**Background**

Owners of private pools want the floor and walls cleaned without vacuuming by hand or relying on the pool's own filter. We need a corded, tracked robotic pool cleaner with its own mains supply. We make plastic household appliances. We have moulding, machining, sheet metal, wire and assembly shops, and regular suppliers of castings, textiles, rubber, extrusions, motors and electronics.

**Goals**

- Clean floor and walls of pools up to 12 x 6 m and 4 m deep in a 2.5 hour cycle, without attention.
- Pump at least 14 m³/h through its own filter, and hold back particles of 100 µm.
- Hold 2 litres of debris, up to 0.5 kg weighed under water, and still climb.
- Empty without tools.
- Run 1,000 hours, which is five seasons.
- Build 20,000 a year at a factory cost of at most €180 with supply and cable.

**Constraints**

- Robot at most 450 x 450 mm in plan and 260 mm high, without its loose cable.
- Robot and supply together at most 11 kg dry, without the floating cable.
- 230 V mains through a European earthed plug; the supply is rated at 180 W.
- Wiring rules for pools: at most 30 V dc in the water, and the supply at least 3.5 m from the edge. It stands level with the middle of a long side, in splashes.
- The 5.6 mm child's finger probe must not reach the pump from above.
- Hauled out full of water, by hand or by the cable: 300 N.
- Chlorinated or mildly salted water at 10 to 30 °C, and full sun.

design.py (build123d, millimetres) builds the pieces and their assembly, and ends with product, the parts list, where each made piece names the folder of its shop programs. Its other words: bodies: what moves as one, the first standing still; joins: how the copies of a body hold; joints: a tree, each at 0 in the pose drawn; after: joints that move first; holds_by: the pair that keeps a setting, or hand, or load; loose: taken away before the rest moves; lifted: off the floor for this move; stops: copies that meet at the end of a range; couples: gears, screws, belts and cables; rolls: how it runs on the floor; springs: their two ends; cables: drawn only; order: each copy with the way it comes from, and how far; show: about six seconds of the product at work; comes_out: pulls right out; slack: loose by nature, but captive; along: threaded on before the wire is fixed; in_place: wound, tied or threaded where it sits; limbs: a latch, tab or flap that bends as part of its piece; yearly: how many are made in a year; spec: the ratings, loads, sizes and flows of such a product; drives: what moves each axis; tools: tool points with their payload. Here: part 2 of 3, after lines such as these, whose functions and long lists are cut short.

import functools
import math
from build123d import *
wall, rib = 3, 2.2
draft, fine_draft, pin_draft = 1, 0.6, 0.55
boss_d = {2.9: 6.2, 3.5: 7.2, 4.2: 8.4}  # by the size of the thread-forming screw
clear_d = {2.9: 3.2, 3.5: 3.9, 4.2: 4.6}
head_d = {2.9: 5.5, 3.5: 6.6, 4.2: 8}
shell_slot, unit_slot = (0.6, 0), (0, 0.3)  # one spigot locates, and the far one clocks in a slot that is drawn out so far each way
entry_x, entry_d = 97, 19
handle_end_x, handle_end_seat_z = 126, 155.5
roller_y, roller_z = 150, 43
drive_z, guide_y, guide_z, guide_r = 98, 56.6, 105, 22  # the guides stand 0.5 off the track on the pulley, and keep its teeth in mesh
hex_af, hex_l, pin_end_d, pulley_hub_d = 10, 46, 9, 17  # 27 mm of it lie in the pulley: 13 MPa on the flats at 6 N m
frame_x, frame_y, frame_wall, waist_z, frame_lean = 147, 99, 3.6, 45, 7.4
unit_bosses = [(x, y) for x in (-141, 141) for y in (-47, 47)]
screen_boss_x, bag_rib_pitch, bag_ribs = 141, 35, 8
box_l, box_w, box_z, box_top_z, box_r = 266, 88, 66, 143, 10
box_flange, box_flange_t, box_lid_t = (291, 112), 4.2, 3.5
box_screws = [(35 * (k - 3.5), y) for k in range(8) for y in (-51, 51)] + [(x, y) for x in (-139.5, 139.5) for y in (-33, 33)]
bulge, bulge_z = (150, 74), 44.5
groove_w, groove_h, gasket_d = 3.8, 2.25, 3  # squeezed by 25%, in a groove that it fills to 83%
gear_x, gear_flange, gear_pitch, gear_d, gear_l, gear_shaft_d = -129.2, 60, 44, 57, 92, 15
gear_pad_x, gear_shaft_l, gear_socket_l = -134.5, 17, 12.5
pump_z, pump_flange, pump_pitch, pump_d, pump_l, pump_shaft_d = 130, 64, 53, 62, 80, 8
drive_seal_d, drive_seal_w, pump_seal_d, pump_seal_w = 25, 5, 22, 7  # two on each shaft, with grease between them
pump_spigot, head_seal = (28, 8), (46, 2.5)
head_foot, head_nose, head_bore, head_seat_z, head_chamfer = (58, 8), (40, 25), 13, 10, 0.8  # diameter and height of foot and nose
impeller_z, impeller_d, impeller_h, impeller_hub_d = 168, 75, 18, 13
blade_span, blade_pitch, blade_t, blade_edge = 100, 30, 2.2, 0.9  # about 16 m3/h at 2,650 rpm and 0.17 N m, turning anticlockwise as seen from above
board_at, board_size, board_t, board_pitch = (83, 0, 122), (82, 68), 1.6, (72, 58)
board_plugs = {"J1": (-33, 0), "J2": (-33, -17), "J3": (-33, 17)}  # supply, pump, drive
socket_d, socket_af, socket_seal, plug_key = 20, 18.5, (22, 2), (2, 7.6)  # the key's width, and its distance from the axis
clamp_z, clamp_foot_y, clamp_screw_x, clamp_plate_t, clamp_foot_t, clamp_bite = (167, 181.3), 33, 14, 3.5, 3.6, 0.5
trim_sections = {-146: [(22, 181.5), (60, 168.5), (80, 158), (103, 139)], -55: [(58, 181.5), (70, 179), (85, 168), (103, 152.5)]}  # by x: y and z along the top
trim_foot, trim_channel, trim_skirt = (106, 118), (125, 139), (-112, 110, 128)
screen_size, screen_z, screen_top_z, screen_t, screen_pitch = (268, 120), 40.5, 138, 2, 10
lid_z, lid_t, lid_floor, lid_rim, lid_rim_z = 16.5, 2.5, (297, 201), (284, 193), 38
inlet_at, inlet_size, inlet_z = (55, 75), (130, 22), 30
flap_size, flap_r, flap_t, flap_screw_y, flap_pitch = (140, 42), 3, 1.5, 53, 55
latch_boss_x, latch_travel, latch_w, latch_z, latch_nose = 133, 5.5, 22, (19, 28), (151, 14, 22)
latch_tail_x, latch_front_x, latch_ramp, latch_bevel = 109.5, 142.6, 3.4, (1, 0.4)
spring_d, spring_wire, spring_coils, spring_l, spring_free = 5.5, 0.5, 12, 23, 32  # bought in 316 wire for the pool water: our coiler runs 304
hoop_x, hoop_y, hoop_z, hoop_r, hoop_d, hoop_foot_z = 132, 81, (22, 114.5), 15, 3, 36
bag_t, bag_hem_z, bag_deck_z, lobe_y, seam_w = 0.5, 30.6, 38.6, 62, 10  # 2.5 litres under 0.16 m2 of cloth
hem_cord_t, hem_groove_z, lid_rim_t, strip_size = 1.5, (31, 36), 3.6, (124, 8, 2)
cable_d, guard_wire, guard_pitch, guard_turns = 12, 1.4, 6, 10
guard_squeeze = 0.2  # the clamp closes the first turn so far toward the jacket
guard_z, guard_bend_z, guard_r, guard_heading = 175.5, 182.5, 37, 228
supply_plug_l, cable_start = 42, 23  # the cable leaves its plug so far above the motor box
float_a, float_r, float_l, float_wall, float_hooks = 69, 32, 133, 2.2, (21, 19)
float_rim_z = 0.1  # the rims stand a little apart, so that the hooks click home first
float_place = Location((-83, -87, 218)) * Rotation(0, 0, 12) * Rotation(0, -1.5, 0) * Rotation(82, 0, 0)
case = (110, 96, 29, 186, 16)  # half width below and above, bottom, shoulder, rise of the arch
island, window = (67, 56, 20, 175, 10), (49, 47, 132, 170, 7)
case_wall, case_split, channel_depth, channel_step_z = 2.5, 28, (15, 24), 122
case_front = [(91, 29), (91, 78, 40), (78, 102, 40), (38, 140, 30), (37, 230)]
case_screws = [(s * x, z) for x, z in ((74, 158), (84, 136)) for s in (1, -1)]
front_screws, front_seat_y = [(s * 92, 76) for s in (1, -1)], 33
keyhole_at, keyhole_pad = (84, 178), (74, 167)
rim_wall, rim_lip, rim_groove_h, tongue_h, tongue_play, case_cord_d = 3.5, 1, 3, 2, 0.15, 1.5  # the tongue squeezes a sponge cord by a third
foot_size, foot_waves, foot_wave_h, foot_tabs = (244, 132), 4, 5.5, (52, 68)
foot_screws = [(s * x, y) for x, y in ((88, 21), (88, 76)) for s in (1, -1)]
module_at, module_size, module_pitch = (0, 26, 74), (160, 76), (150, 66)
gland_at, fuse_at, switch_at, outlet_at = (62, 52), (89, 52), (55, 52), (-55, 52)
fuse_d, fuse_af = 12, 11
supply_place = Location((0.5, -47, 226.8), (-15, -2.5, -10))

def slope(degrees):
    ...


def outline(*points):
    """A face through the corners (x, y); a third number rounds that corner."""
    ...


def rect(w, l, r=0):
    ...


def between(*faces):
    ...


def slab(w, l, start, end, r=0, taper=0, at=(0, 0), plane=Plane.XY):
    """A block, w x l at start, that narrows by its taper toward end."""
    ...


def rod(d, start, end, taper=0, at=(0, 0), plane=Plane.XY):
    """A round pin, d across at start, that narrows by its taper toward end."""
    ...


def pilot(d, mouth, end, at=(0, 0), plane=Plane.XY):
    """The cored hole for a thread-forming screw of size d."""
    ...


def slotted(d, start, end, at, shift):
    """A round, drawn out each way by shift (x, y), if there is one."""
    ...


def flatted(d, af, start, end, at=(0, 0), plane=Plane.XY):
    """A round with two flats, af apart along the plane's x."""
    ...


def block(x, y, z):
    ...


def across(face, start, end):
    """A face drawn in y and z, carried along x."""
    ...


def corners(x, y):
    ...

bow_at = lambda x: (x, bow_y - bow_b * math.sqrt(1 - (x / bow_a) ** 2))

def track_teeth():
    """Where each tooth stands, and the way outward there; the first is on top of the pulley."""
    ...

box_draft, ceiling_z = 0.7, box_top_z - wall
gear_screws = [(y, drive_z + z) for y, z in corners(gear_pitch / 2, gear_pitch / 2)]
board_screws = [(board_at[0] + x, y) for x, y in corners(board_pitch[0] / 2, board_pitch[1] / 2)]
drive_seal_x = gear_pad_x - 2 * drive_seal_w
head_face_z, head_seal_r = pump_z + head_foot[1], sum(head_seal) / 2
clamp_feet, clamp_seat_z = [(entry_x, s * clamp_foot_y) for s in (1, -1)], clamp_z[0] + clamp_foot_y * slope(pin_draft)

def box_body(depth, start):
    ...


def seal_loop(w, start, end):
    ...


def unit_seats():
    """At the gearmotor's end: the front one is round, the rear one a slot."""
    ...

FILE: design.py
def make_motor_box():
    top = box_z + box_flange_t
    with BuildPart() as box:
        add(box_body(0, box_z))
        with BuildSketch(Plane.XY.offset(box_z)):
            RectangleRounded(*box_flange, 4)
        extrude(amount=box_flange_t, taper=draft)
        add([rod(boss_d[3.5], box_z + 13, top - 1, -draft, at) for at in box_screws])
        for x, y in box_screws:
            long_side = abs(y) > box_w / 2
            add(slab(*((rib - 0.4, 7) if long_side else (6.5, rib - 0.4)), box_z + 12, top - 1, 0, -draft, (x, math.copysign(46, y)) if long_side else (math.copysign(134.6, x), y)))
        add([rod(drive_seal_d + 6, drive_seal_x, -box_l / 2 + 2, -draft, (0, drive_z), Plane.YZ)] + [rod(10.5, gear_pad_x, -box_l / 2 + 2, -draft, at, Plane.YZ) for at in gear_screws])
        for x, y in clamp_feet:  # the cable clamp's posts stand by the side walls
            add(rod(boss_d[4.2], clamp_seat_z, box_top_z - 1, -draft, (x, y)))
            add([between(*[Pos(x, y + dy, z) * rect(w, l) for z, w, l, dy in sections]) for sections in (
                ((box_top_z - 1, 30, rib, 0), (clamp_seat_z - 2, 8, rib - 0.5, 0)), ((box_top_z - 1, rib, 14, -math.copysign(7, y)), (clamp_seat_z - 2, rib - 0.5, 4, -math.copysign(2, y))))])
            add(pilot(4.2, clamp_seat_z, box_top_z - 0.5, (x, y)), mode=Mode.SUBTRACT)
        add(box_body(wall, box_z - 1), mode=Mode.SUBTRACT)
        add([block((gear_x - 1.5, gear_x), (y - 0.6, y + 0.6), (drive_z - gear_pitch / 2 - 4, drive_z + gear_pitch / 2 + 4)) for y in (-25.5, -18.5, 18.5, 25.5)])  # ribs that set the gearmotor's flange square
        inner = [(at, pump_z, 3.5) for at in corners(pump_pitch / 2, pump_pitch / 2)] + [(at, board_at[2], 2.9) for at in board_screws]
        add([rod(boss_d[d], z, ceiling_z + 1, -fine_draft, at) for at, z, d in inner] + [rod(head_foot[0], head_face_z, ceiling_z + 1, -draft)])
        add([pilot(d, z, ceiling_z + 0.8, at) for at, z, d in inner], mode=Mode.SUBTRACT)
        add(rod(head_nose[0] + 0.3, box_top_z + 1, head_face_z - 1, -fine_draft), mode=Mode.SUBTRACT)
        with BuildSketch(Plane.XY.offset(head_face_z)):  # for the pump head's O-ring
            Circle(head_seal_r + 0.66 * head_seal[1])
            Circle(head_seal_r - 0.66 * head_seal[1], mode=Mode.SUBTRACT)
        extrude(amount=0.76 * head_seal[1], mode=Mode.SUBTRACT)
        add(unit_seats() + [slotted(clear_d[4.2], box_z, top, (x, y), unit_slot) for x, y in unit_bosses if x < 0 < y], mode=Mode.SUBTRACT)
        add([pilot(3.5, box_z, box_z + 11, at) for at in box_screws] + [rod(clear_d[4.2], box_z, top, pin_draft, at) for at in unit_bosses], mode=Mode.SUBTRACT)
        add(seal_loop(groove_w, box_z - 1, box_z + groove_h), mode=Mode.SUBTRACT)
        # the drive seals' seat, with its lead-in
        add([rod(d, a, b, t, (0, drive_z), Plane.YZ) for d, a, b, t in ((drive_seal_d + 0.04, drive_seal_x, gear_pad_x, pin_draft), (drive_seal_d + 1, drive_seal_x, drive_seal_x + 1.4, 20), (20.2, gear_pad_x, gear_x + 1, pin_draft))], mode=Mode.SUBTRACT)
        add([rod(d, gear_pad_x, x, 0, at, Plane.YZ) for at in gear_screws for d, x in ((4.3, gear_x + 1), (7.5, gear_pad_x + 1.2))], mode=Mode.SUBTRACT)
        add(flatted(socket_d + 0.3, socket_af + 0.2, ceiling_z - 1, box_top_z + 1, (entry_x, 0)), mode=Mode.SUBTRACT)
    return box.part


def make_box_lid():
    under, (l, w) = box_z - box_lid_t, box_flange
    def belly(depth):
        body = slab(bulge[0] - 2 * depth, bulge[1] - 2 * depth, under + depth * 1.5, bulge_z + depth, 16 - depth, 2)
        return body.fillet(5 - depth, body.edges().group_by(Axis.Z)[0])
    with BuildPart() as lid:
        with BuildSketch(Plane.XY.offset(under)):
            RectangleRounded(l, w, 4)
            with Locations(*[(x + math.copysign(5, x), y + math.copysign(5, y)) for x, y in unit_bosses]):
                RectangleRounded(20.4, 20.4, 5, mode=Mode.SUBTRACT)  # clear of the chassis' bosses
        extrude(amount=box_lid_t)
        add(slab(box_l - 2 * wall - 0.6, box_w - 2 * wall - 0.6, box_z - 1, box_z + 1.5, box_r - wall, 8) - slab(box_l - 2 * wall - 5, box_w - 2 * wall - 5, box_z - 2, box_z + 2, 5))  # spigot
        add([slab(box_l, rib, under + 1, under - 3, 0, draft, (0, y)) for y in (-43, -24, -8, 8, 24, 43)] + [slab(rib, 86, under + 1, under - 3, 0, draft, (x, 0)) for x in (-box_l / 2 + 1, box_l / 2 - 1)])
        add(belly(0))
        add(belly(wall), mode=Mode.SUBTRACT)
        with Locations(*[(x, y, box_z) for x, y in box_screws]):
            Hole(clear_d[3.5] / 2, box_lid_t)
    return lid.part


def cord_along(path, d):
    with BuildPart() as cord:
        with BuildSketch(Plane(path @ 0, z_dir=path % 0)):
            Circle(d / 2)
        sweep(path=path)
    return cord.part


def make_lid_gasket():
    """An endless round cord, moulded to the groove's outline."""
    with BuildPart() as gasket:
        add(cord_along(rect(box_l, box_w, box_r).outer_wire(), gasket_d))
    return gasket.part


head_profile = [  # radius and height, from the motor's spigot round the outside and down through the seals' seat
    (pump_spigot[0] / 2, pump_spigot[1] + 0.3), (pump_spigot[0] / 2, head_chamfer), (pump_spigot[0] / 2 + head_chamfer, 0),
    (head_foot[0] / 2 - head_chamfer, 0), (head_foot[0] / 2, head_chamfer), (head_foot[0] / 2, head_foot[1]), (head_nose[0] / 2, head_foot[1]),
    (head_nose[0] / 2, head_nose[1] - head_chamfer), (head_nose[0] / 2 - head_chamfer, head_nose[1]),
    (pump_seal_d / 2 + head_chamfer / 2, head_nose[1]), (pump_seal_d / 2, head_nose[1] - head_chamfer), (pump_seal_d / 2, head_seat_z),
    (head_bore / 2, head_seat_z), (head_bore / 2, pump_spigot[1] + 0.3)]


def make_pump_head():
    """It lies on the pump motor's flange, on heat paste, and stands through the box's roof in the pump's stream, carrying both shaft seals.
    The motor's 37 W reach the water over about 1.2 K/W, so that its can stays near 75 C. z = 0 is the flange."""
    with BuildPart() as head:
        with BuildSketch(Plane.XZ):
            add(outline(*head_profile))
        revolve(axis=Axis.Z)
    return head.part


def make_cable_clamp():
    """One of two halves, about the cable's axis. They bite the jacket and hold the bend guard's first turn, and their feet take a pull on
    the cable past plug and socket; their tops close the cable's notch from below."""
    (low, high), end = clamp_z, clamp_foot_y + 6
    mid, half, guard_seat = (low + high) / 2, clamp_screw_x + 4.6, guard_coil_r + guard_wire / 2 - guard_squeeze
    along_y = lambda w, z0, z1, length, x=0: slab(w, z1 - z0, 0, -length, 0, pin_draft, (x, (z0 + z1) / 2), Plane.XZ)
    with BuildPart() as clamp:
        add(rod(2 * guard_seat + 5, low, high) & along_y(2 * half, low, high, 14))
        add([along_y(2 * half, low, high, clamp_plate_t), along_y(2 * half, high - 2.2, high, 13), along_y(15.4, low, low + clamp_foot_t, end)])
        add([along_y(2.8, low, high, end, x) & across(outline((0, low), (end, low), (end, low + 6), (13, high - 1), (0, high - 1)), -half, half) for x in (-6.3, 6.3)])
        add(rod(boss_d[3.5], 0, -11, draft, (clamp_screw_x, mid), Plane.XZ))
        with BuildSketch(Plane.XZ):
            r = cable_d / 2
            teeth = [p for z in (low + 1.8, low + 4.8) for p in ((r, z - 1), (r - clamp_bite, z - 0.3), (r - clamp_bite, z + 0.3), (r, z + 1))]
            add(outline((0, low - 1), (r, low - 1), *teeth, (r, guard_z - guard_wire / 2), (guard_seat, guard_z - guard_wire / 2), (guard_seat, high + 1), (0, high + 1)))
        revolve(axis=Axis.Z, mode=Mode.SUBTRACT)
        add([pilot(3.5, 0, -12, (clamp_screw_x, mid), Plane.XZ), rod(clear_d[3.5], 0, -clamp_plate_t, pin_draft, (-clamp_screw_x, mid), Plane.XZ)], mode=Mode.SUBTRACT)
        with BuildSketch(Plane.XY.offset(low)):
            Polygon((-clear_d[4.2] / 2, clamp_foot_y), (clear_d[4.2] / 2, clamp_foot_y), (clear_d[4.2] / 2 + 0.1, end), (-clear_d[4.2] / 2 - 0.1, end), align=None)
            with Locations((0, clamp_foot_y)):
                Circle(clear_d[4.2] / 2)
        extrude(amount=clamp_foot_t, mode=Mode.SUBTRACT)
    return clamp.part


def blade(heights, r0, r1, span=blade_span):
    """What lies along a blade's helix; heights gives its bottom and top from the helix' height and the blade's thickness there."""
    sections = []
    for k in range(9):
        angle = span * (k / 8 - 0.5)
        low, high = heights(impeller_h / 2 - blade_pitch * angle / 360, blade_t - (blade_t - blade_edge) * (k / 4 - 1) ** 2)
        sections.append((Plane.XZ * Wire.make_polygon([(r0, low), (r1, low), (r1, high), (r0, high)])).rotate(Axis.Z, angle))
    return Solid.make_loft(sections)


def blade_ramps():
    """All that lies under the blades' middle surfaces."""
    return [blade(lambda z, t: (-1, z), impeller_hub_d / 2 - 1.5, impeller_d / 2 + 6, blade_span + 12).rotate(Axis.Z, a) for a in (0, 120, 240)]


def make_impeller():
    ramps = blade_ramps()
    with BuildPart() as impeller:
        add(rod(impeller_hub_d, 0, impeller_h, fine_draft))
        add(ramps, mode=Mode.SUBTRACT)
        add([ramp & rod(impeller_hub_d + 0.5, impeller_h, 0, fine_draft) for ramp in ramps])  # under the blades the hub's draft runs the other way
        with PolarLocations(0, 3):
            add(blade(lambda z, t: (z - t / 2, z + t / 2), impeller_hub_d / 2 - 1, impeller_d / 2))
        with BuildSketch(Plane.XY.offset(impeller_h - 3)):  # the bore takes the shaft's flat
            Circle(3.02)
            with Locations((4.52, 0)):
                Rectangle(4, 8, mode=Mode.SUBTRACT)
        extrude(amount=3 - impeller_h, taper=-pin_draft, mode=Mode.SUBTRACT)
        with Locations((0, 0, impeller_h)):
            Hole(1.7, 4)
    return impeller.part


def make_control_board():
    with BuildPart() as board:
        with BuildSketch():
            RectangleRounded(*board_size, 3)
            with GridLocations(*board_pitch, 2, 2):
                Circle(clear_d[2.9] / 2, mode=Mode.SUBTRACT)
        extrude(amount=board_t)
    return board.part


def make_gearmotor_case():
    """Gearbox and end shield; z = 0 is the flange's face, the shaft points to +z."""
    with BuildPart() as body:
        with BuildSketch():
            RectangleRounded(gear_flange, gear_flange, 6)
        extrude(amount=-8)
        add([rod(20, 0, 3), rod(gear_d - 2, -8, -34), rod(gear_d - 8, -34, -70), rod(gear_d, -70, -gear_l + 3), rod(gear_d - 10, -gear_l + 3, -gear_l)])
        add(rod(gear_shaft_d + 0.1, 3, -16), mode=Mode.SUBTRACT)
        with GridLocations(gear_pitch, gear_pitch, 2, 2):
            Hole(2, 8)
    return body.part


def make_gearmotor_stator():
    with BuildPart() as stator:
        with BuildSketch(Plane.XY.offset(-34)):
            Circle(gear_d / 2)
            Circle(gear_d / 2 - 4, mode=Mode.SUBTRACT)
        extrude(amount=-36)
    return stator.part


def make_gearmotor_shaft():
    with BuildPart() as shaft:
        add(rod(gear_shaft_d, -15.9, gear_shaft_l))
        chamfer(shaft.edges().group_by(Axis.Z)[-1], 1)
        with BuildSketch(Plane.XY.offset(gear_shaft_l)):
            RegularPolygon(hex_af / 2 + 0.05, 6, major_radius=False)
        extrude(amount=-gear_socket_l, mode=Mode.SUBTRACT)
    return shaft.part


def make_pump_motor_case():
    """z = 0 is the flange's face, the shaft points to +z."""
    with BuildPart() as body:
        with BuildSketch():
            RectangleRounded(pump_flange, pump_flange, 5)
            with GridLocations(pump_pitch, pump_pitch, 2, 2):
                Circle(clear_d[3.5] / 2, mode=Mode.SUBTRACT)
        extrude(amount=-3)
        add([rod(pump_spigot[0] - 0.05, 0, pump_spigot[1]), rod(pump_d, -3, -pump_l + 16)])
        add(rod(pump_shaft_d + 0.1, 8, -30), mode=Mode.SUBTRACT)
    return body.part


brush_holder_angle, brush_holder_r = 20, 46
pump_shaft_end = impeller_z - pump_z + impeller_h - 3.2


def make_pump_motor_cap():
    with BuildPart() as cap:
        add([rod(pump_d, -pump_l + 16, -pump_l + 4), rod(24, -pump_l + 4, -pump_l)])
        with Locations(Location((0, 0, -pump_l + 9), (0, 0, brush_holder_angle))):
            Box(2 * brush_holder_r, 11, 11)
    return cap.part


def make_pump_motor_shaft():
    step, end = impeller_z - pump_z, pump_shaft_end
    with BuildPart() as shaft:
        add([rod(pump_shaft_d, -29.9, step), rod(6, step, end)])
        chamfer(shaft.edges().filter_by(GeomType.CIRCLE).filter_by(lambda e: abs(e.arc_center.Z - step) < 0.01).sort_by(SortBy.RADIUS)[-1], 0.3)
        add([block((2.5, 4), (-4, 4), (step, end)), rod(3, end, end - 9)], mode=Mode.SUBTRACT)
    return shaft.part


def shaft_seal(d, outside, seal_w):
    """The air side lies on z = 0; the sprung lip opens to +z, toward the water. Its rubber case is 0.15 larger than its seat."""
    r, h = d / 2, (outside + 0.15 - d) / 2
    ring = [(0.93, 0), (1, 0.1), (1, 0.9), (0.93, 1), (0.76, 1), (0.72, 0.95), (0.72, 0.28)]
    lip = [(0.3, 0.28), (0.25, 0.42), (0.3, 0.56), (0.3, 0.76), (0.36, 0.8), (0.36, 0.88), (0.3, 0.95), (0.23, 0.95), (0, 0.72), (0.205, 0.28), (0.22, 0)]
    with BuildPart() as seal:
        with BuildSketch(Plane.XZ):
            add(outline(*[(r + a * h, b * seal_w) for a, b in ring], *[(r + a * seal_w, b * seal_w) for a, b in lip]))
            with Locations((r + 0.34 * seal_w, 0.66 * seal_w)):
                Circle(0.07 * seal_w)
        revolve(axis=Axis.Z)
    return seal.part


def o_ring(bore, cord):
    with BuildPart() as ring:
        Torus((bore + cord) / 2, cord / 2)
    return ring.part


def washer(bore, outside, t):
    with BuildPart() as disc:
        with BuildSketch():
            Circle(outside / 2)
            Circle(bore / 2, mode=Mode.SUBTRACT)
        extrude(amount=t)
    return disc.part


def hex_nut(d, af, h):
    with BuildPart() as nut:
        with BuildSketch():
            RegularPolygon(af / 2, 6, major_radius=False)
            Circle(d / 2, mode=Mode.SUBTRACT)
        extrude(amount=h)
    return nut.part


def pan_screw(d, length, head, head_h, tip_d, tip_l):
    with BuildPart() as screw:
        with BuildSketch(Plane.XZ):
            with BuildLine():
                Polyline((0.32 * head, head_h), (0, head_h), (0, -length), (tip_d / 2, -length), (d / 2, tip_l - length), (d / 2, 0), (head / 2, 0), (head / 2, 0.5 * head_h))
                RadiusArc((head / 2, 0.5 * head_h), (0.32 * head, head_h), -0.6 * head_h)
            make_face()
        revolve(axis=Axis.Z)
        add([slab(0.55 * head, 0.22 * d, head_h, 0.45 * head_h).rotate(Axis.Z, a) for a in (0, 90)], mode=Mode.SUBTRACT)
    return screw.part


def make_gearmotor_screw():
    """DIN 967: the collar squeezes the O-ring, so that no water gets to the thread."""
    with BuildPart() as screw:
        add([pan_screw(4, 12, 7, 3.1, 3.1, 0.5), rod(10, 0, 1.1)])
    return screw.part


def tapping_screw(d, length):
    return pan_screw(d, length, head_d[d], 0.83 * d, 0.2 * d, 0.8 * d)


def make_cable_socket():
    """Two-pole panel socket, M20 x 1.5 in the wall and M24 x 1.5 for the plug's nut; z = 0 is the wall's outside.
    Two flats keep it from turning, and a key lets the plug in one way only."""
    with BuildPart() as socket:
        with BuildSketch(Plane.XZ):
            groove = socket_seal[0] / 2
            add(outline((0, -10), (socket_d / 2, -10), (socket_d / 2, 0), (groove, 0), (groove, 1.55), (groove + 2.6, 1.55), (groove + 2.6, 0), (15.5, 0), (15.5, 4), (12, 4), (12, 15), (9.1, 15), (9.1, 4), (0, 4)))
        revolve(axis=Axis.Z)
        add([block((s * socket_af / 2, s * socket_d / 2), (-socket_d, socket_d), (-10, 0)) for s in (1, -1)], mode=Mode.SUBTRACT)
        add([rod(2.5, -13, 10, 0, (0, y)) for y in (-3.5, 3.5)] + [block((plug_key[1], 9.5), (-plug_key[0] / 2, plug_key[0] / 2), (4, 15))])
    return socket.part


def make_supply_socket():
    """The same, with sleeves in place of pins: the supply's output can't be touched."""
    with BuildPart() as socket:
        add([make_cable_socket(), rod(14, 4, 14)])
        add([rod(2.6, 14, 5, 0, (0, y)) for y in (-3.5, 3.5)], mode=Mode.SUBTRACT)
    return socket.part


def keyway(start, end):
    return block((plug_key[1] - 0.6, 9.05), (-plug_key[0] / 2 - 0.1, plug_key[0] / 2 + 0.1), (start, end))


def make_cable_plug():
    with BuildPart() as plug:
        with BuildSketch(Plane.XZ):
            add(outline((0, 4), (9, 4), (9, 15), (11, 15), (11, 18), (7.6, 18), (7.6, 21.5), (cable_d / 2, cable_start), (0, cable_start)))
        revolve(axis=Axis.Z)
        add([rod(2.6, 4, 11, 0, (0, y)) for y in (-3.5, 3.5)] + [keyway(4, 15)], mode=Mode.SUBTRACT)
    return plug.part


def make_plug_nut():
    with BuildPart() as nut:
        with BuildSketch(Plane.XZ):
            add(outline((12, 6), (16, 6), (16, 21, 1), (8, 21), (8, 18), (12, 18)))
        revolve(axis=Axis.Z)
        with PolarLocations(16.5, 10):
            Cylinder(1.8, 60, mode=Mode.SUBTRACT)
    return nut.part


def trim_hollow():
    """The room under the trim float: it clears the screen, and its skirt grips the motor box's end."""
    (x0, x1), (skirt_x, skirt_w, skirt_z) = trim_sections, trim_skirt
    channel = slab(x1 - x0 + 10, trim_channel[0], trim_channel[1], trim_foot[1] - 1, 0, -draft, ((x0 + x1) / 2, 0))
    return channel - slab(100, skirt_w, skirt_z, trim_channel[1] + 1, 3, -draft, (skirt_x - 50, 0)) + box_body(0.4, trim_foot[1] - 1)


def make_trim_float():
    x0, x1 = trim_sections
    with BuildPart() as foam:
        add(between(*[Plane.YZ.offset(x) * outline(*top[::-1], *[(-y, z) for y, z in top], (-trim_foot[0], trim_foot[1]), trim_foot) for x, top in trim_sections.items()]))
        add(slab(x1 - x0 - 0.2, 260, trim_foot[1] - 1, 190, 0, draft, ((x0 + x1) / 2, 0)), mode=Mode.INTERSECT)
        add([rod(12, 151, 190, -draft, at) for at in corners(*bow_at(handle_end_x))], mode=Mode.SUBTRACT)  # clear of the handles' screws
        add(trim_hollow(), mode=Mode.SUBTRACT)
    return foam.part


def make_desiccant():
    with BuildPart() as pouch:
        Box(56, 8, 42)
        fillet(pouch.edges(), 3.5)
    return pouch.part


# ---------------------------------------------------------------- filter

def screen_body(depth):
    return slab(screen_size[0] - 2 * depth, screen_size[1] - 2 * depth, screen_z + depth, screen_top_z + depth, 5 - depth, -fine_draft)


def screen_ends():
    """The ends are low, under the motor unit's flange."""
    return slab(screen_size[0] + 20, screen_size[1] - 5.5, screen_z + 10, screen_top_z + 3, 0, -fine_draft)


def make_screen():
    with BuildPart() as screen:
        add(screen_body(0))
        add(screen_body(screen_t), mode=Mode.SUBTRACT)
        add(screen_ends(), mode=Mode.SUBTRACT)
        with BuildSketch(Plane.XY.offset(waist_z - 2)):
            with Locations(*corners(screen_boss_x - 2, 0)):
                RectangleRounded(13, 14, 3)
            with Locations(*corners(screen_boss_x, 0)):
                Circle(clear_d[3.5] / 2, mode=Mode.SUBTRACT)
        extrude(amount=2)
        with BuildSketch(Plane.XY.offset(screen_z)):
            with GridLocations(screen_pitch, 15.5, 25, 7):
                Rectangle(screen_pitch - 2.6, 12.9)
        extrude(amount=screen_t, mode=Mode.SUBTRACT)
        with BuildSketch(Plane.XZ):
            with Locations((0, (screen_z + 12 + screen_top_z - 2) / 2)):
                with GridLocations(screen_pitch, 27, 25, 3):
                    Rectangle(screen_pitch - 2.6, 24)
        extrude(amount=screen_size[1], both=True, mode=Mode.SUBTRACT)
    return screen.part


floor_z = lid_z + lid_t
flap_screws = [(inlet_at[0] + k * flap_pitch, flap_screw_y) for k in (-1, 0, 1)]
spring_x, spring_z = latch_tail_x - latch_travel - 1, latch_z[0] + 2.2 + spring_d / 2  # on the back wall of the latch's bay
latch_bay = lambda grow: slab(60 + 2 * grow, latch_w + 0.6 + 2 * grow, latch_z[1] + grow, lid_z - 1, 2 + grow, -draft, (spring_x + 30, 0))


def lid_rim_body(grow, start, end):
    step = 2 * (grow - (start - floor_z) * slope(fine_draft))
    return slab(lid_rim[0] + step, lid_rim[1] + step, start, end, 2.2 + step / 2, fine_draft)


def make_bottom_lid():
    with BuildPart() as half:  # an inlet, a latch's housing, two sockets for a bag frame, and ribs
        add(slab(inlet_size[0] + 5, inlet_size[1] + 5, inlet_z, lid_z + 1, 4.5, -draft, inlet_at))
        add([rod(boss_d[2.9], inlet_z, lid_z + 1, -draft, at) for at in flap_screws])
        add([slab(rib - 0.4, 8.5, inlet_z, lid_z + 1, 0, -draft, (x, y + 6)) for x, y in flap_screws])
        add([rod(7.4, hoop_foot_z, lid_z + 1, -draft, (x, hoop_y)) for x in (-hoop_x, hoop_x)])
        add([slab(lid_rim[0] - 4, 1.6, floor_z + 8, lid_z + 1, 0, -draft, (0, 32)), slab(1.6, lid_rim[1] - 4, floor_z + 8, lid_z + 1, 0, -draft, (0, 0))])
        add(latch_bay(2.4) & slab(2 * frame_x - 0.8, lid_rim[1], lid_z + 1, lid_rim_z, 0, fine_draft))
    with BuildPart() as lid:
        add([slab(*lid_floor, lid_z, floor_z, 6.3), block((-frame_x + 4.5, frame_x - 4.5), (-frame_y - frame_wall, frame_y + frame_wall), (lid_z, floor_z))])
        add(lid_rim_body(0, floor_z, lid_rim_z) - slab(lid_rim[0] - 2 * lid_rim_t, lid_rim[1] - 2 * lid_rim_t, floor_z, lid_rim_z, 1.2, -fine_draft))
        with PolarLocations(0, 2):
            add(half.part)
            add([slab(*inlet_size, inlet_z, lid_z - 1, 2, -draft, inlet_at), latch_bay(0)], mode=Mode.SUBTRACT)
            add([rod(7, latch_z[0] - 0.2, latch_z[1] + 1, -0.5, (latch_boss_x, 0)), rod(7, latch_z[1] + 1, latch_z[1] + 5.5, draft, (latch_boss_x, 0))])
            holes = [pilot(2.9, inlet_z, floor_z + 0.5, at) for at in flap_screws] + [rod(hoop_d - 0.04, hoop_foot_z, hoop_z[0] - 2, 0, (x, hoop_y)) for x in (-hoop_x, hoop_x)]
            add(holes + [pilot(3.5, latch_z[0] - 0.2, latch_z[1] + 3.6, (latch_boss_x, 0))], mode=Mode.SUBTRACT)
        add(lid_rim_body(1, *hem_groove_z) - lid_rim_body(-hem_cord_t, *hem_groove_z), mode=Mode.SUBTRACT)  # takes the elastic of the bag's hem
    return lid.part


def make_latch():
    """Slides along x round the lid's boss, whose washer carries it close behind the nose; the spring lies in a channel of its tail."""
    nose_x, nose_w, nose_z = latch_nose
    low, high, front = latch_z[0], latch_z[1] - 0.2, latch_front_x
    with BuildPart() as latch:
        add(slab(front + 2.6 - latch_tail_x, latch_w, low, high, 2, draft, ((front + 2.6 + latch_tail_x) / 2, 0)))
        with BuildSketch(Plane.XZ):  # the ramp on top lets the lid snap in, and the bevel under the tip lifts the nose onto its sill
            add(outline((front + 1, nose_z), (nose_x - latch_bevel[0], nose_z), (nose_x, nose_z + latch_bevel[1]), (nose_x, nose_z + 1), (nose_x - latch_ramp, high), (front + 1, high)))
        extrude(amount=nose_w / 2, both=True)
        pockets = [(a, b, 7.7, 0) for a, b in ((spring_x, spring_x + spring_l), (latch_boss_x - 3.6, front))] + [(latch_tail_x + 2.9, front, 3.2, y) for y in (-7.3, 7.3)]
        add([slab(b - a, w, low + 2.2, high + 1, 1, -0.5, ((a + b) / 2, y)) for a, b, w, y in pockets], mode=Mode.SUBTRACT)
        with BuildSketch(Plane.XY.offset(low)):
            with Locations((latch_boss_x + latch_travel / 2, 0)):
                SlotOverall(latch_travel + 7.1, 7.5)
        extrude(amount=3, mode=Mode.SUBTRACT)
        add([slab(8, 3, nose_z + 2.4, high + 1, 0, -draft, (front + 6.2, y)) for y in (-2.8, 2.8)], mode=Mode.SUBTRACT)
        add([slab(1.8, latch_w - 4, low + 0.5, low - 1.8, 0, 8, (latch_tail_x + 2.5 + 4 * k, 0)) for k in range(4)])  # grip
    return latch.part


def make_latch_spring():
    return washer(spring_d - 2 * spring_wire, spring_d, spring_l)


flap_y, flap_hole_d = flap_screw_y - 5 + flap_size[1] / 2, 5.4


def make_inlet_flap():
    with BuildPart() as flap:
        with BuildSketch():
            RectangleRounded(*flap_size, flap_r)
            with Locations(*[(x - inlet_at[0], y - flap_y) for x, y in flap_screws]):
                Circle(flap_hole_d / 2, mode=Mode.SUBTRACT)
        extrude(amount=flap_t)
    return flap.part


def make_flap_strip():
    """Holds the flap's edge down; its collars stand in the flap's holes, so that the screws clamp no rubber."""
    places = [(x - inlet_at[0], 0) for x, y in flap_screws]
    length, width, t = strip_size
    with BuildPart() as strip:
        add(slab(length, width, flap_t, flap_t + t, 3, draft))
        add([rod(flap_hole_d - 0.2, flap_t, 0, draft, at) for at in places])
        add([rod(clear_d[2.9], 0, flap_t + t, -pin_draft, at) for at in places], mode=Mode.SUBTRACT)
    return strip.part


def make_bag_frame():
    """Its legs are sprung inward, so that they grip in the lid's sockets whatever their fit."""
    with BuildPart() as hoop:
        with BuildLine(Plane.XZ) as path:
            FilletPolyline((-hoop_x, hoop_z[0]), (-hoop_x, hoop_z[1]), (hoop_x, hoop_z[1]), (hoop_x, hoop_z[0]), radius=hoop_r)
        with BuildSketch(Plane((-hoop_x, 0, hoop_z[0]))):
            Circle(hoop_d / 2)
        sweep(path=path.line)
    return hoop.part


bag_x, bag_y, bag_top_z = lid_rim[0] / 2, lid_rim[1] / 2 + bag_t, hoop_z[1] + hoop_d / 2  # the bag's inside
fold = 2 * bag_t  # a fold's outer radius


def bag_section(grow, end_z):
    """The bag's two lobes and the deck between them, in y and z, so far outside the main panel's inner face."""
    half = [(bag_y + grow, end_z), (bag_y + grow, bag_top_z + grow, fold + grow), (lobe_y - grow, bag_top_z + grow, fold + grow), (lobe_y - grow, bag_deck_z + grow, fold - grow)]
    return outline(*half, *[(-p[0], *p[1:]) for p in half[::-1]])


def make_filter_bag():
    """The main panel: one strip of 70 micron polyester cloth, from the front hem over both frames to the rear hem."""
    with BuildPart() as bag:
        with BuildSketch(Plane.YZ):
            add(bag_section(bag_t, bag_hem_z))
            add(bag_section(0, bag_hem_z - 1), mode=Mode.SUBTRACT)
        extrude(amount=bag_x + bag_t, both=True)
    return bag.part


def bag_end_edges():
    """The end panel's corners in y and z, anticlockwise from the hem, and for each edge with a seam allowance:
    the ends of its fold, and how far the allowance is mitred at each."""
    y0, y1, z0, z1, clear = lobe_y + fold, bag_y - fold, bag_deck_z - fold, bag_top_z - fold, 1.5 * fold
    points = [(y1, bag_hem_z), (y1, z1), (y0, z1), (y0, z0), (-y0, z0), (-y0, z1), (-y1, z1), (-y1, bag_hem_z)]
    folds = []
    for a, b in zip(points, points[1:]):
        way, inner = (Vector(b) - Vector(a)).normalized(), [p[1] == z0 for p in (a, b)]
        folds.append((Vector(a) + way * clear * inner[0], Vector(b) - way * clear * inner[1], [seam_w * at for at in inner]))
    return points, folds


def make_bag_end():
    """Its seam allowances are folded in along +z, and stitched inside the main panel; the stitching gathers the corners shut."""
    points, folds = bag_end_edges()
    with BuildPart() as end:
        with BuildSketch():
            add(outline(*points))
        extrude(amount=bag_t, dir=(0, 0, 1))
        for a, b, (first, last) in folds:
            edge, length = Plane(a, x_dir=b - a, z_dir=(0, 0, 1)), (b - a).length
            add(edge * Solid.revolve(Plane.XZ * outline((0, 0), (length, 0), (length, bag_t), (0, bag_t)), -90, Axis((0, 0, fold), (1, 0, 0))))
            add(edge * Solid.extrude(Plane.XZ.offset(fold) * outline((0, fold), (length, fold), (length - last, fold + seam_w), (first, fold + seam_w)), (0, bag_t, 0)))
    return end.part

def make_hem_cord():
    """Flat elastic; the cloth's edge is overlocked onto it all round, and it draws itself into the lid's groove."""
    low, high = hem_groove_z[0] + 0.2, hem_groove_z[1]
    with BuildPart() as cord:
        add([slab(2 * bag_x, 2 * (bag_y - bag_t), low, high, bag_t), slab(2 * (bag_x - bag_t - seam_w), 2 * bag_y, low, high)])
        add(lid_rim_body(-hem_cord_t, low - 1, high + 1), mode=Mode.SUBTRACT)
    return cord.part


# ---------------------------------------------------------------- cable fittings

def float_body(depth=0):
    with BuildPart() as body:
        with BuildSketch():
            Ellipse(float_a - depth, float_r - depth)
            Rectangle(float_l - 2 * depth, 80, align=(Align.CENTER, Align.MIN), mode=Mode.INTERSECT)
        revolve(axis=Axis.X)
    return body.part.rotate(Axis.X, -90)


def float_hook(x, y):
    """The sense in x in which this hook's barb points: the two halves' hooks catch on each other."""
    way = 1 if y > 0 else -1
    return x - way * 0.4, way


def hook_slots():
    """The slots through which the hooks' barbs are moulded, and let go."""
    return [slab(1.4, 8, 0, 40, 0, -pin_draft, (float_hook(x, y)[0] + float_hook(x, y)[1] * 0.7, y)) for x, y in corners(*float_hooks)]


def make_float_half():
    with BuildPart() as inside:
        for x, y in corners(*float_hooks):
            x, way = float_hook(x, y)
            add(between(Pos(x - way * 0.6, y) * rect(1.6, 7), Pos(x - way * 1.1, y, float_r) * rect(2.6, 7.8)))
            with BuildSketch(Plane.XZ.offset(-y)):
                add(outline((x - way * 1.4, 0), (x + way * 0.7, 0), (x + way * 0.7, -0.6), (x - way * 0.6, -3), (x - way * 1.3, -3)))
            extrude(amount=3.5, both=True)
        add([slab(1.5, 70, float_rim_z, float_r, 0, -pin_draft, (x, 0)) for x in (-46, 46)])  # saddles that grip the cable
        add(float_body(float_wall / 2), mode=Mode.INTERSECT)
    with BuildPart() as half:
        add(float_body())
        add([float_body(float_wall), block((-80, 80), (-40, 40), (-40, float_rim_z))], mode=Mode.SUBTRACT)
        add(inside.part)
        add(rod(cable_d - 0.2, -80, 80, 0, (0, 0), Plane.YZ), mode=Mode.SUBTRACT)
        add(hook_slots() + [slab(1.2, w, 8, 40, 0, -draft, (x, 0)) for x, w in ((-60, 10), (-float_hooks[0], 13), (float_hooks[0], 13), (60, 10))], mode=Mode.SUBTRACT)
    return half.part


def make_float_core():
    """Closed-cell foam, slit to go over the cable and squeezed between the halves: their shell floods through its slots."""
    half = float_hooks[0] - 2.45
    with BuildPart() as core:
        with BuildSketch(Plane.XZ):
            add(outline((cable_d / 2, -half), (float_r - 2.9, -half, 2), (float_r - 1.6, 0), (float_r - 2.9, half, 2), (cable_d / 2, half)))
        revolve(axis=Axis.Z)
        add([slab(float_r + 4, 3, 0, end, 0, -draft, (float_r / 2 + 2, 0)) for end in (half, -half)], mode=Mode.SUBTRACT)
    return core.part


def cable_way(run):
    """The cable's centre, and two ways square to it, so far along the bend guard."""
    out, angle = Vector(1, 0, 0).rotate(Axis.Z, guard_heading), max(run - guard_bend_z + guard_z, 0) / guard_r
    at = Vector(entry_x, 0, min(guard_z + run, guard_bend_z) + guard_r * math.sin(angle)) + out * guard_r * (1 - math.cos(angle))
    return at, out * math.cos(angle) - Vector(0, 0, math.sin(angle)), out.rotate(Axis.Z, 90)


guard_coil_r = cable_d / 2 + 0.27 + guard_wire / 2


def guard_coils():
    """Each turn of the wire: its plane, with x toward the turn's start on the inside of the bend, and its pitch."""
    starts = [at + inward * guard_coil_r for at, inward, side in (cable_way(k * guard_pitch) for k in range(guard_turns + 1))]
    side, coils = cable_way(0)[2], []
    for a, b in zip(starts, starts[1:]):
        inward = side.cross(b - a).normalized()
        coils.append((Plane(a - inward * guard_coil_r, x_dir=inward, z_dir=b - a), (b - a).length))
    return coils


def make_bend_guard():
    steps = 12
    points = [plane.from_local_coords(Vector(guard_coil_r, 0, pitch * k / steps).rotate(Axis.Z, 360 * k / steps)) for n, (plane, pitch) in enumerate(guard_coils()) for k in range(bool(n), steps + 1)]
    with BuildPart() as guard:
        with BuildLine() as wire:
            Spline(*points)
        with BuildSketch(Plane(points[0], z_dir=wire.line % 0)):
            Circle(guard_wire / 2)
        sweep(path=wire.line, is_frenet=True)
    return guard.part


def make_supply_plug():
    """The floating cable's screw connector, M24 x 1.5 for the supply's socket; the cable leaves along +z."""
    with BuildPart() as plug:
        with BuildSketch(Plane.XZ):
            add(outline((0, 10), (7.1, 10), (7.1, 1), (9, 1), (9, 10), (12, 10), (12, 0), (14.5, 0, 1), (14.5, 21, 6), (7.5, supply_plug_l, 2), (0, supply_plug_l)))
        revolve(axis=Axis.Z)
        add([rod(2.5, 10, 2, 0, (0, y)) for y in (-3.5, 3.5)])
        add(keyway(0, 10), mode=Mode.SUBTRACT)
        with PolarLocations(15, 12):
            Cylinder(1.6, 20, mode=Mode.SUBTRACT)
    return plug.part


# ---------------------------------------------------------------- supply

def arched(sizes, y, grow, r=8, sill=0):
    """A tapering face with an arched top, square to y, grown all round; sill arches its bottom too."""
    below, above, z0, z1, rise = sizes
    a, b, z0, z1 = below + grow, above + grow, z0 - grow, z1 + grow
    bottom = Edge.make_three_point_arc((-a, z0), (0, z0 + sill), (a, z0)) if sill else Edge.make_line((-a, z0), (a, z0))
    face = Face(Wire([bottom, Edge.make_line((a, z0), (b, z1)), Edge.make_three_point_arc((b, z1), (0, z1 + rise), (-b, z1)), Edge.make_line((-b, z1), (-a, z0))]))
    return Plane.XZ.offset(-y) * face.fillet_2d(max(r + grow, 1), face.vertices())


def arched_body(sizes, start, end, grow, taper, **shape):
    return between(arched(sizes, start, grow, **shape), arched(sizes, end, grow - abs(end - start) * slope(taper), **shape))


def handle_window(grow, end):
    return arched_body(window, case_split, end, grow, -draft, r=4, sill=4)


def cord_channel(grow):
    """The recess in the back, round which the mains cord is wound."""
    low, high = (d + grow for d in channel_depth)
    rim = -3 + 2 * grow
    with BuildPart() as channel:
        add(arched_body(case, -1, high, rim - 0.2, draft))
        add(between(*[Plane.XZ.offset(-y) * rect(300, 2 * (channel_step_z - grow - s)) for y, s in ((high + 1, 0), (low, 0.5))]), mode=Mode.SUBTRACT)
        pads = [between(*[Plane.XZ.offset(-y) * Pos(s * (keyhole_pad[0] + 24), keyhole_pad[1] + 25) * rect(48 + g - 2 * grow, 50 + g - 2 * grow, 4) for y, g in ((-2, 0), (high + 1, 1))]) for s in (1, -1)]
        add([arched_body(island, -2, high + 1, -grow, -draft, r=6)] + pads, mode=Mode.SUBTRACT)
    return channel.part


def foot_bosses(front):
    mine = [at for at in foot_screws if (at[1] > case_split) == front]
    return [rod(boss_d[3.5], case[2] + 1, case[2] - 11, draft, at) for at in mine], [pilot(3.5, case[2] - 11, case[2] + 0.4, at) for at in mine]


module_screws = [(x, module_at[2] + z) for x, z in corners(module_pitch[0] / 2, module_pitch[1] / 2)]


@functools.cache
def seal_lines():
    """What the seals enclose, in x and z: the case less its two keyhole corners, which stay wet; and the handle's window."""
    x, z = (v + case_wall for v in keyhole_pad)
    face = (arched(case, 0, 0) - [Plane.XZ * Pos(s * (x + 30), z + 30) * rect(60, 60, 2) for s in (1, -1)]).face()
    face = face.fillet_2d(6, [v for v in face.vertices() if (abs(v.X) > x + 5 and abs(v.Z - z) < 0.01) or (abs(abs(v.X) - x) < 0.01 and v.Z > z + 5)])
    return face.outer_wire(), arched(window, 0, 0, r=4, sill=4).outer_wire()


def seal_line(n, depth, y):
    """The outer (0) or the window's (1) line, so deep in the wall."""
    return Pos(0, y, 0) * seal_lines()[n].offset_2d(depth if n else -depth)


def rim_bands(outer, inner, start, end):
    """A band along each seal line, between two depths in the wall."""
    faces = [Face(seal_line(0, outer, start), [seal_line(0, inner, start)]), Face(seal_line(1, inner, start), [seal_line(1, outer, start)])]
    return [Solid.extrude(face, (0, end - start, 0)) for face in faces]


def case_cord(n):
    return cord_along(seal_line(n, rim_wall / 2, case_split + (tongue_h + rim_groove_h) / 2), case_cord_d)


def make_case_seal():
    return case_cord(0)


def make_window_seal():
    return case_cord(1)


def back_room(depth):
    """What lies so deep inside the back half."""
    with BuildPart() as room:
        add(arched_body(case, case_split + 3, depth, 0.03 - depth, draft))
        add([cord_channel(depth), arched_body(window, case_split + 3.5, -1, depth, -draft, r=4, sill=4)], mode=Mode.SUBTRACT)
    return room.part


def make_supply_back():
    bosses, pilots = foot_bosses(False)
    with BuildPart() as back:
        add(arched_body(case, case_split, 0, 0, draft))
        add(bosses)
        add([back_room(case_wall), cord_channel(0), handle_window(0, -1)], mode=Mode.SUBTRACT)
        add(rim_bands(0.3, case_wall - 0.1, channel_depth[1] + 2, case_split) + rim_bands(rim_lip + tongue_play, rim_wall - rim_lip - tongue_play, case_split, case_split + tongue_h))
        add([rod(boss_d[2.9], -module_at[1], -channel_depth[0] - 1, -draft, at, Plane.XZ) for at in module_screws])
        add([rod(boss_d[3.5], -front_seat_y, -channel_depth[0] - 1, -draft, at, Plane.XZ) for at in front_screws])
        with BuildSketch(Plane.XZ.offset(1)):  # to hang it on a wall
            with Locations(*[(s * keyhole_at[0], keyhole_at[1]) for s in (1, -1)]):
                with Locations((0, -3)):
                    RectangleRounded(8, 7, 1)
                with Locations((0, 3)):
                    RectangleRounded(4.2, 10, 1)
        extrude(amount=-case_wall - 1.5, mode=Mode.SUBTRACT)
        holes = [pilot(2.9, -module_at[1], -channel_depth[0] - 2, at, Plane.XZ) for at in module_screws] + [pilot(3.5, -front_seat_y, -channel_depth[0] - 2, at, Plane.XZ) for at in front_screws]
        holes.append(flatted(fuse_d + 0.3, fuse_af + 0.2, -channel_depth[0] + 1, -case_split, fuse_at, Plane.XZ))
        add(pilots + holes + [rod(clear_d[3.5], -channel_depth[1] + 1, -case_split, 0, at, Plane.XZ) for at in case_screws], mode=Mode.SUBTRACT)
    return back.part


def front_body(depth):
    side = outline((0, 0), (case_front[0][0], 0), *case_front[1:], (0, case_front[-1][1]))
    side = Face(side.outer_wire().offset_2d(-depth, Kind.INTERSECTION)) if depth else side
    return arched_body(case, case_split - bool(depth), 100, -depth, draft) & across(side, -130, 130)


def front_rooms():
    """The dry room inside the rim, and the two keyhole corners outside it."""
    taper = (100 - case_split + 1) * slope(draft)
    dry = between(Face(seal_line(0, rim_wall, case_split - 1)), Face(seal_line(0, rim_wall + taper, 100)))
    x, z = (v + case_wall + 30 for v in keyhole_pad)
    return [room & front_body(case_wall) for room in (dry, *[slab(60, 60, 1 - case_split, -50, 2, draft, (s * x, z), Plane.XZ) for s in (1, -1)])]


case_face_y = case_front[0][0]
case_lean = (case[0] - case[1]) / (case[3] - case[2])
gland_x = case[0] - (gland_at[0] - case_split) * slope(draft) - (gland_at[1] - case[2]) * case_lean + 0.08


def make_supply_front():
    bosses, pilots = foot_bosses(True)
    seat = channel_depth[1] + case_wall
    with BuildPart() as inside:
        add([rod(boss_d[3.5], -seat, -60, -draft, at, Plane.XZ) for at in case_screws] + [arched_body(window, case_split, 70, rim_wall, -draft, r=4, sill=4)])
        add([rod(11.8, -front_seat_y, -100, -draft, at, Plane.XZ) for at in front_screws])
        add(front_body(1.2) + block((-95, 95), (20, case_split), (100, 190)), mode=Mode.INTERSECT)
    with BuildPart() as front:
        add(front_body(0))
        add(bosses)
        add(front_rooms(), mode=Mode.SUBTRACT)
        add(inside.part)
        add(rim_bands(rim_lip, rim_wall - rim_lip, case_split, case_split + rim_groove_h), mode=Mode.SUBTRACT)
        holes = [pilot(3.5, -seat, -35.5, at, Plane.XZ) for at in case_screws] + [rod(20.1, -80, -100, 0, switch_at, Plane.XZ), flatted(socket_d + 0.3, socket_af + 0.2, -80, -100, outlet_at, Plane.XZ)]
        holes += [hole for at in front_screws for hole in (rod(7.4, -front_seat_y - case_wall, -100, -draft, at, Plane.XZ), rod(clear_d[3.5], 1 - front_seat_y, -40, 0, at, Plane.XZ))]
        add(pilots + holes + [handle_window(0, 80), rod(16.6, 95, 115, 0, gland_at, Plane.YZ)], mode=Mode.SUBTRACT)
    return front.part


def foot_body(depth):
    w, l = foot_size
    deck = case[2] - depth
    side = outline((-10, -10), (l + 3 - 1.2 * depth, -10), (l - 15 - depth, deck - 7, 3), (case_front[0][0] + 2, deck, 10), (-10, deck))
    return slab(w - 2 * depth, l - 2 * depth, -1 - depth, 40, 8 - depth, 2, (0, l / 2 - 2.5)) & across(side, -130, 130)


def foot_hollows():
    """All that lies under the foot's wavy edge."""
    pitch = foot_size[1] / foot_waves
    wave = [p for k in range(foot_waves) for p in ((pitch * k + 2, 0, 3), (pitch * (k + 0.5) - 2, foot_wave_h + 1, 12), (pitch * (k + 1) - 7, 0, 3))]
    notches = [block(x, (-5, 1), (-1, 3)) for x in ((-foot_tabs[0], foot_tabs[0]), (foot_tabs[1], 112), (-foot_tabs[1], -112))]
    return across(outline((-20, 0), *wave, (150, 0), (150, -30), (-20, -30)), -140, 140) + notches


def make_supply_foot():
    deck = case[2]
    with BuildPart() as under:
        add([slab(foot_size[0], 1.5, 0, deck, 0, -0.5, (0, 11 * k + 8.5)) for k in range(11) if all(abs(11 * k + 8.5 - y) > 8 for x, y in foot_screws)])
        add([rod(12, deck - 13.5, deck, -draft, at) for at in foot_screws])
        add(foot_body(1.2), mode=Mode.INTERSECT)
    with BuildPart() as foot:
        add(foot_body(0))
        add(foot_body(case_wall), mode=Mode.SUBTRACT)
        add(under.part)
        add(foot_hollows(), mode=Mode.SUBTRACT)
        add([rod(boss_d[3.5] + 0.4, deck, deck - 11, draft, at) for at in foot_screws] + [rod(clear_d[3.5], deck - 15, deck - 10, 0, at) for at in foot_screws], mode=Mode.SUBTRACT)
    return foot.part


def make_supply_module():
    """Open-frame switch-mode supply: board, transformer, capacitor, heat sinks and terminals."""
    with BuildPart() as module:
        with BuildSketch():
            Rectangle(*module_size)
            with GridLocations(*module_pitch, 2, 2):
                Circle(clear_d[2.9] / 2, mode=Mode.SUBTRACT)
        extrude(amount=1.6)
        add([slab(w, l, 1.6, h, 0, 0, at) for w, l, h, at in ((38, 36, 32, (0, 0)), (4, 56, 30, (-30, 0)), (4, 56, 30, (30, 0)), (10, 24, 12, (70, 0)), (10, 16, 12, (-70, 0)))])
        add([rod(22, 1.6, 31, 0, (-48, 12)), rod(12, 1.6, 22, 0, (45, 14)), rod(12, 1.6, 22, 0, (45, -4))])
    return module.part


gland_bend_r, gland_bend, gland_tail = 17, 96, 9
gland_turn = Pos(0, gland_bend_r, 13) * Rot(-gland_bend, 0, 0) * Pos(0, -gland_bend_r, 0)


def make_mains_gland():
    """M16 gland with a spiral tail, bent as the cord leaves it; z = 0 is the wall's outside."""
    with BuildPart() as gland:
        with BuildSketch():
            RegularPolygon(12.5, 6, major_radius=False)
        extrude(amount=4)
        with BuildSketch(Plane.XY.offset(4)):
            RegularPolygon(9.5, 6, major_radius=False)
        extrude(amount=9)
        add(rod(16, 0, -10))
        bend = Axis((0, gland_bend_r, 13), (-1, 0, 0))
        with BuildSketch(Plane.XY.offset(13)):
            Circle(5.2)
        revolve(axis=bend, revolution_arc=gland_bend)
        add([rod(15 - 0.3 * k, 11.8, 14.2).rotate(bend, gland_bend * (k + 0.8) / 6) for k in range(6)])
        add([gland_turn * ring for ring in (rod(10.4, 0, gland_tail), rod(13, 2.4, 4.8), rod(12.6, 6.6, gland_tail))])
    return gland.part


def make_mains_switch():
    """Round rocker switch under a splash boot; z = 0 is the panel's outside."""
    with BuildPart() as switch:
        with BuildSketch(Plane.XZ):
            add(outline((0, 7), (11.5, 7, 4), (11.5, 0), (10, 0), (10, -case_wall - 0.2), (10.5, -case_wall - 0.2), (9.8, -14), (0, -14)))
        revolve(axis=Axis.Z)
        add([slab(4.8, 0.8, -14, -22, 0, 0, (0, y)) for y in (-3.5, 3.5)])
    return switch.part


def make_fuse_holder():
    """For a 5 x 20 fuse, M12 x 1 with two flats; z = 0 is the panel's outside."""
    with BuildPart() as holder:
        with BuildSketch(Plane.XZ):
            add(outline((0, 13), (6.5, 13, 1.5), (6.5, 3), (7.5, 3), (7.5, 0), (6, 0), (6, -10), (5, -10), (5, -22), (0, -22)))
        revolve(axis=Axis.Z)
        with PolarLocations(6.8, 12):
            add(rod(1.6, 4, 14), mode=Mode.SUBTRACT)
        add([block((-fuse_d, fuse_d), (s * fuse_af / 2, s * fuse_d), (-10, 0)) for s in (1, -1)], mode=Mode.SUBTRACT)
        add([slab(0.6, 2.8, -22, -27, 0, 0, (x, 0)) for x in (-3, 3)])
    return holder.part


def make_mains_plug():
    """CEE 7/7: the face that meets the socket lies on z = 0."""
    with BuildPart() as plug:
        with BuildSketch():
            Circle(18.4)
            with Locations((-18.4, 0), (18.4, 0)):
                Rectangle(5, 5.4, mode=Mode.SUBTRACT)
            with Locations((0, 25.2), (0, -25.2)):
                Rectangle(9, 20, mode=Mode.SUBTRACT)
        extrude(amount=15)
        add([rod(38, 15, 18), between(Pos(0, 0, 18) * rect(33, 24, 10), Pos(0, 0, 33) * rect(17, 14, 6)), rod(9.5, 33, 52)])
        add([rod(15 - k, 34.5 + 4.5 * k, 37.5 + 4.5 * k) for k in range(4)])
        add(rod(5.2, 0, 14, 0, (0, 10)), mode=Mode.SUBTRACT)
    return plug.part


def make_mains_pins():
    with BuildPart() as pins:
        add([rod(4.8, 0, -19, 0, at) for at in corners(9.5, 0)])
        fillet(pins.edges().group_by(Axis.Z)[0], 1.7)
        add([slab(5, 0.8, 0, 14, 0, 0, at) for at in corners(0, 15.6)])
    return pins.part


# ---------------------------------------------------------------- where the pieces stand

up, down = (0, 0, 1), (0, 0, -1)
both_ways = (Location(), Rot(0, 0, 180))
four = corners(1, 1)  # right rear, right front, left rear, left front


def facing(at, way, x_dir=None):
    return Location(Plane(at, x_dir=x_dir, z_dir=way))


def on_axle(x, y, z, x_dir=(0, 0, 1)):
    """Local z points outward along the axle."""
    return facing((x, y, z), (math.copysign(1, x), 0, 0), x_dir)


def roller_key(end):
    """The way from a roller's axis to a tooth of the track that lies on it."""
    way = max((way for at, way in track_teeth()), key=lambda way: way.X * end)
    return 0, way.X, way.Y


def on_roller(side, end, x):
    return facing((side * x, end * roller_y, roller_z), (side, 0, 0), roller_key(end))


drive_axis = lambda x: on_axle(x, 0, drive_z)
gear_place, pump_place = drive_axis(gear_x), Pos(0, 0, pump_z)
board_place, socket_place = Pos(board_at) * Rot(180, 0, 0), Pos(entry_x, 0, box_top_z)
module_place = supply_place * facing(module_at, (0, 1, 0), (-1, 0, 0))
gland_place = supply_place * facing((gland_x, *gland_at), (1, slope(draft), case_lean), (-slope(draft), 1, 0)) * Rot(0, 0, 12)
gland_end, fuse_place = gland_place * gland_turn, supply_place * facing((fuse_at[0], channel_depth[0], fuse_at[1]), (0, -1, 0), up)
switch_place, outlet_place = (supply_place * facing((x, case_face_y, z), (0, 1, 0), (1, 0, 0)) for x, z in (switch_at, outlet_at))
mains_plug_place = facing((70, -64, 277), (13, 10, 65), (65, 0, -13)) * Rot(0, 0, 20)
supply_plug_place = facing((243, 86, 20), (0, -28, 40))
spring_place = facing((spring_x, 0, spring_z), (1, 0, 0))


def at_point(place, *point):
    return list((place * Pos(*point)).position)


def along(place, *way):
    return [round(v, 4) for v in (place * Pos(*way)).position - place.position]


# ---------------------------------------------------------------- cables

def lead(body, d, finish, points, first=None, last=None, carries={}):
    """A cable that runs smoothly through the points; carries names the other bodies that it passes, with their points."""
    bodies = [next((name for name, own in carries.items() if any(p is q for q in own)), body) for p in points]
    points = [Vector(p) for p in points]
    ways = [((b - a).normalized() + (c - b).normalized()) for a, b, c in zip(points, points[1:], points[2:])]
    ways = [Vector(first) if first else points[1] - points[0], *ways, Vector(last) if last else points[-1] - points[-2]]
    return {"d": d, "finish": finish, "through": [[on, [round(v, 2) for v in p], [round(v, 3) for v in way.normalized()]] for on, p, way in zip(bodies, points, ways)]}


coil_place = Location((62, 215, 131), (25, 7, -13))
coil_a, coil_b, coil_fan, coil_layers, coil_rows = 152, 113, 9, 4, 5


def coil_points():
    """The rest of the 17 m, in loops that lie side by side; it starts and ends at the top."""
    lay = [(layer, row if layer % 2 else coil_rows - 1 - row) for layer in range(coil_layers - 1, -1, -1) for row in range(coil_rows)]
    points = []
    for k, (layer, row) in enumerate(lay):
        inward, y = layer * (cable_d + 0.5), (row - coil_rows / 2 + 0.5) * (cable_d + 0.5)
        points += [at_point(coil_place, (coil_a - inward - coil_fan * layer) * math.sin(a) - coil_fan * layer, y, (coil_b - inward) * math.cos(a)) for a in (math.radians(45 * n - 22.5) for n in range(8))]
    return points


guard_run = guard_turns * guard_pitch
in_float = [at_point(float_place, x, 0, 0) for x in (80, float_l / 2, -float_l / 2, -80)]
floating_cable = [cable_way(run)[0] for run in (box_top_z + cable_start - guard_z, guard_bend_z - guard_z, 16, 29, 43, guard_run)] + [(62, -34, 218.5), (32, -57, 219)] + in_float
floating_cable += [(-198, -93, 210), (-214, -56, 206), (-192, -10, 205), (-152, 18, 203), (-138, 75, 202), (-105, 135, 212), (-50, 170, 208)] + coil_points()
floating_cable += [(5, 150, 244), (75, 115, 266), (128, 58, 268), (162, 42, 228), (186, 39, 188)]
sleeve_end = (214, 37, 146)
mains_cord = [at_point(gland_end, 0, 0, gland_tail), (128, -20, 348), (92, -34, 381), (43, -17, 404), (-39, 0, 401), (-95, -12, 353), (-93, -44, 288), (-60, -62, 258), (-18, -86, 239), (45, -100, 229), (100, -82, 259), (114, -48, 317), (95, -42, 365),
              (47, -32, 384), (-27, -49, 376), (-60, -39, 392), (-76, -10, 428), (-42, 16, 457), (32, -10, 436), (48, -24, 377), (38, -47, 313), (5, -72, 265), (-34, -89, 254), (-71, -88, 266), (-105, -60, 314), (-90, -30, 372),
              (-20, -22, 410), (44, -42, 390), (72, -48, 356), at_point(mains_plug_place, 0, 0, 53), at_point(mains_plug_place, 0, 0, 44)]
# For storage, a cord ties up each of the two cables
mains_tie = [(38, -75, 318), (25, -68, 338), (23, -52, 368), (26, -40, 394), (44, -50, 393), (58, -38, 381), (46, -18, 386), (30, -19, 410), (44, -12, 421), (70, -18, 408), (98, -29, 384), (124, -12, 360)]
coil_tie = [(138, 108, 212), (140, 122, 232), (146, 144, 250)] + [at_point(coil_place, *p) for p in ((74, -30, 112), (74, 32, 112), (8, 36, 60), (4, -34, 60), (62, -38, 112))] + [(134, 140, 254)]


def board_pin(name, pole):
    x, y = board_plugs[name]
    return at_point(board_place, x, y + pole * 2, board_t + 10)


def unit_leads():
    """A red and a black lead from the socket to the board, and from the board to each motor."""
    leads = []
    for s, finish in ((1, "red plastic"), (-1, "black plastic")):
        x, y, z = board_pin("J1", s)
        leads.append(lead("frame", 2, finish, [(entry_x, -3.5 * s, box_top_z - 13), (entry_x - 8, -3.5 * s, 125), (46, y, 126), (37, y, 118), (37, y, 108), (43.5, y, 102), (x, y, z)], down, up))
        x, y, z = board_pin("J2", s)
        holder = Vector(s * brush_holder_r, 0, pump_z - pump_l + 14.5).rotate(Axis.Z, brush_holder_angle) * 1 - Vector(s * 4, s * 1.5, 0)
        way = [(x - 4, y, 88)] if s > 0 else [(44, 24, 92), (22, 35.5, 84), (-8, 35.5, 82), (-27, 22, 80), (-34, 1, 77)]
        leads.append(lead("frame", 2, finish, [(x, y, z), *way, holder], down, down))
        x, y, z = board_pin("J3", s)
        leads.append(lead("frame", 2, finish, [(x, y, z), (44, -22, 96 + 2 * s), (20, -35.5, 94 + 2 * s), (-12, -35.5, 94 + 2 * s), (-28, -25, 94 + 2 * s), (gear_x + gear_l, -20, 94 + 2 * s)], down, (-1, 0, 0)))
    return leads
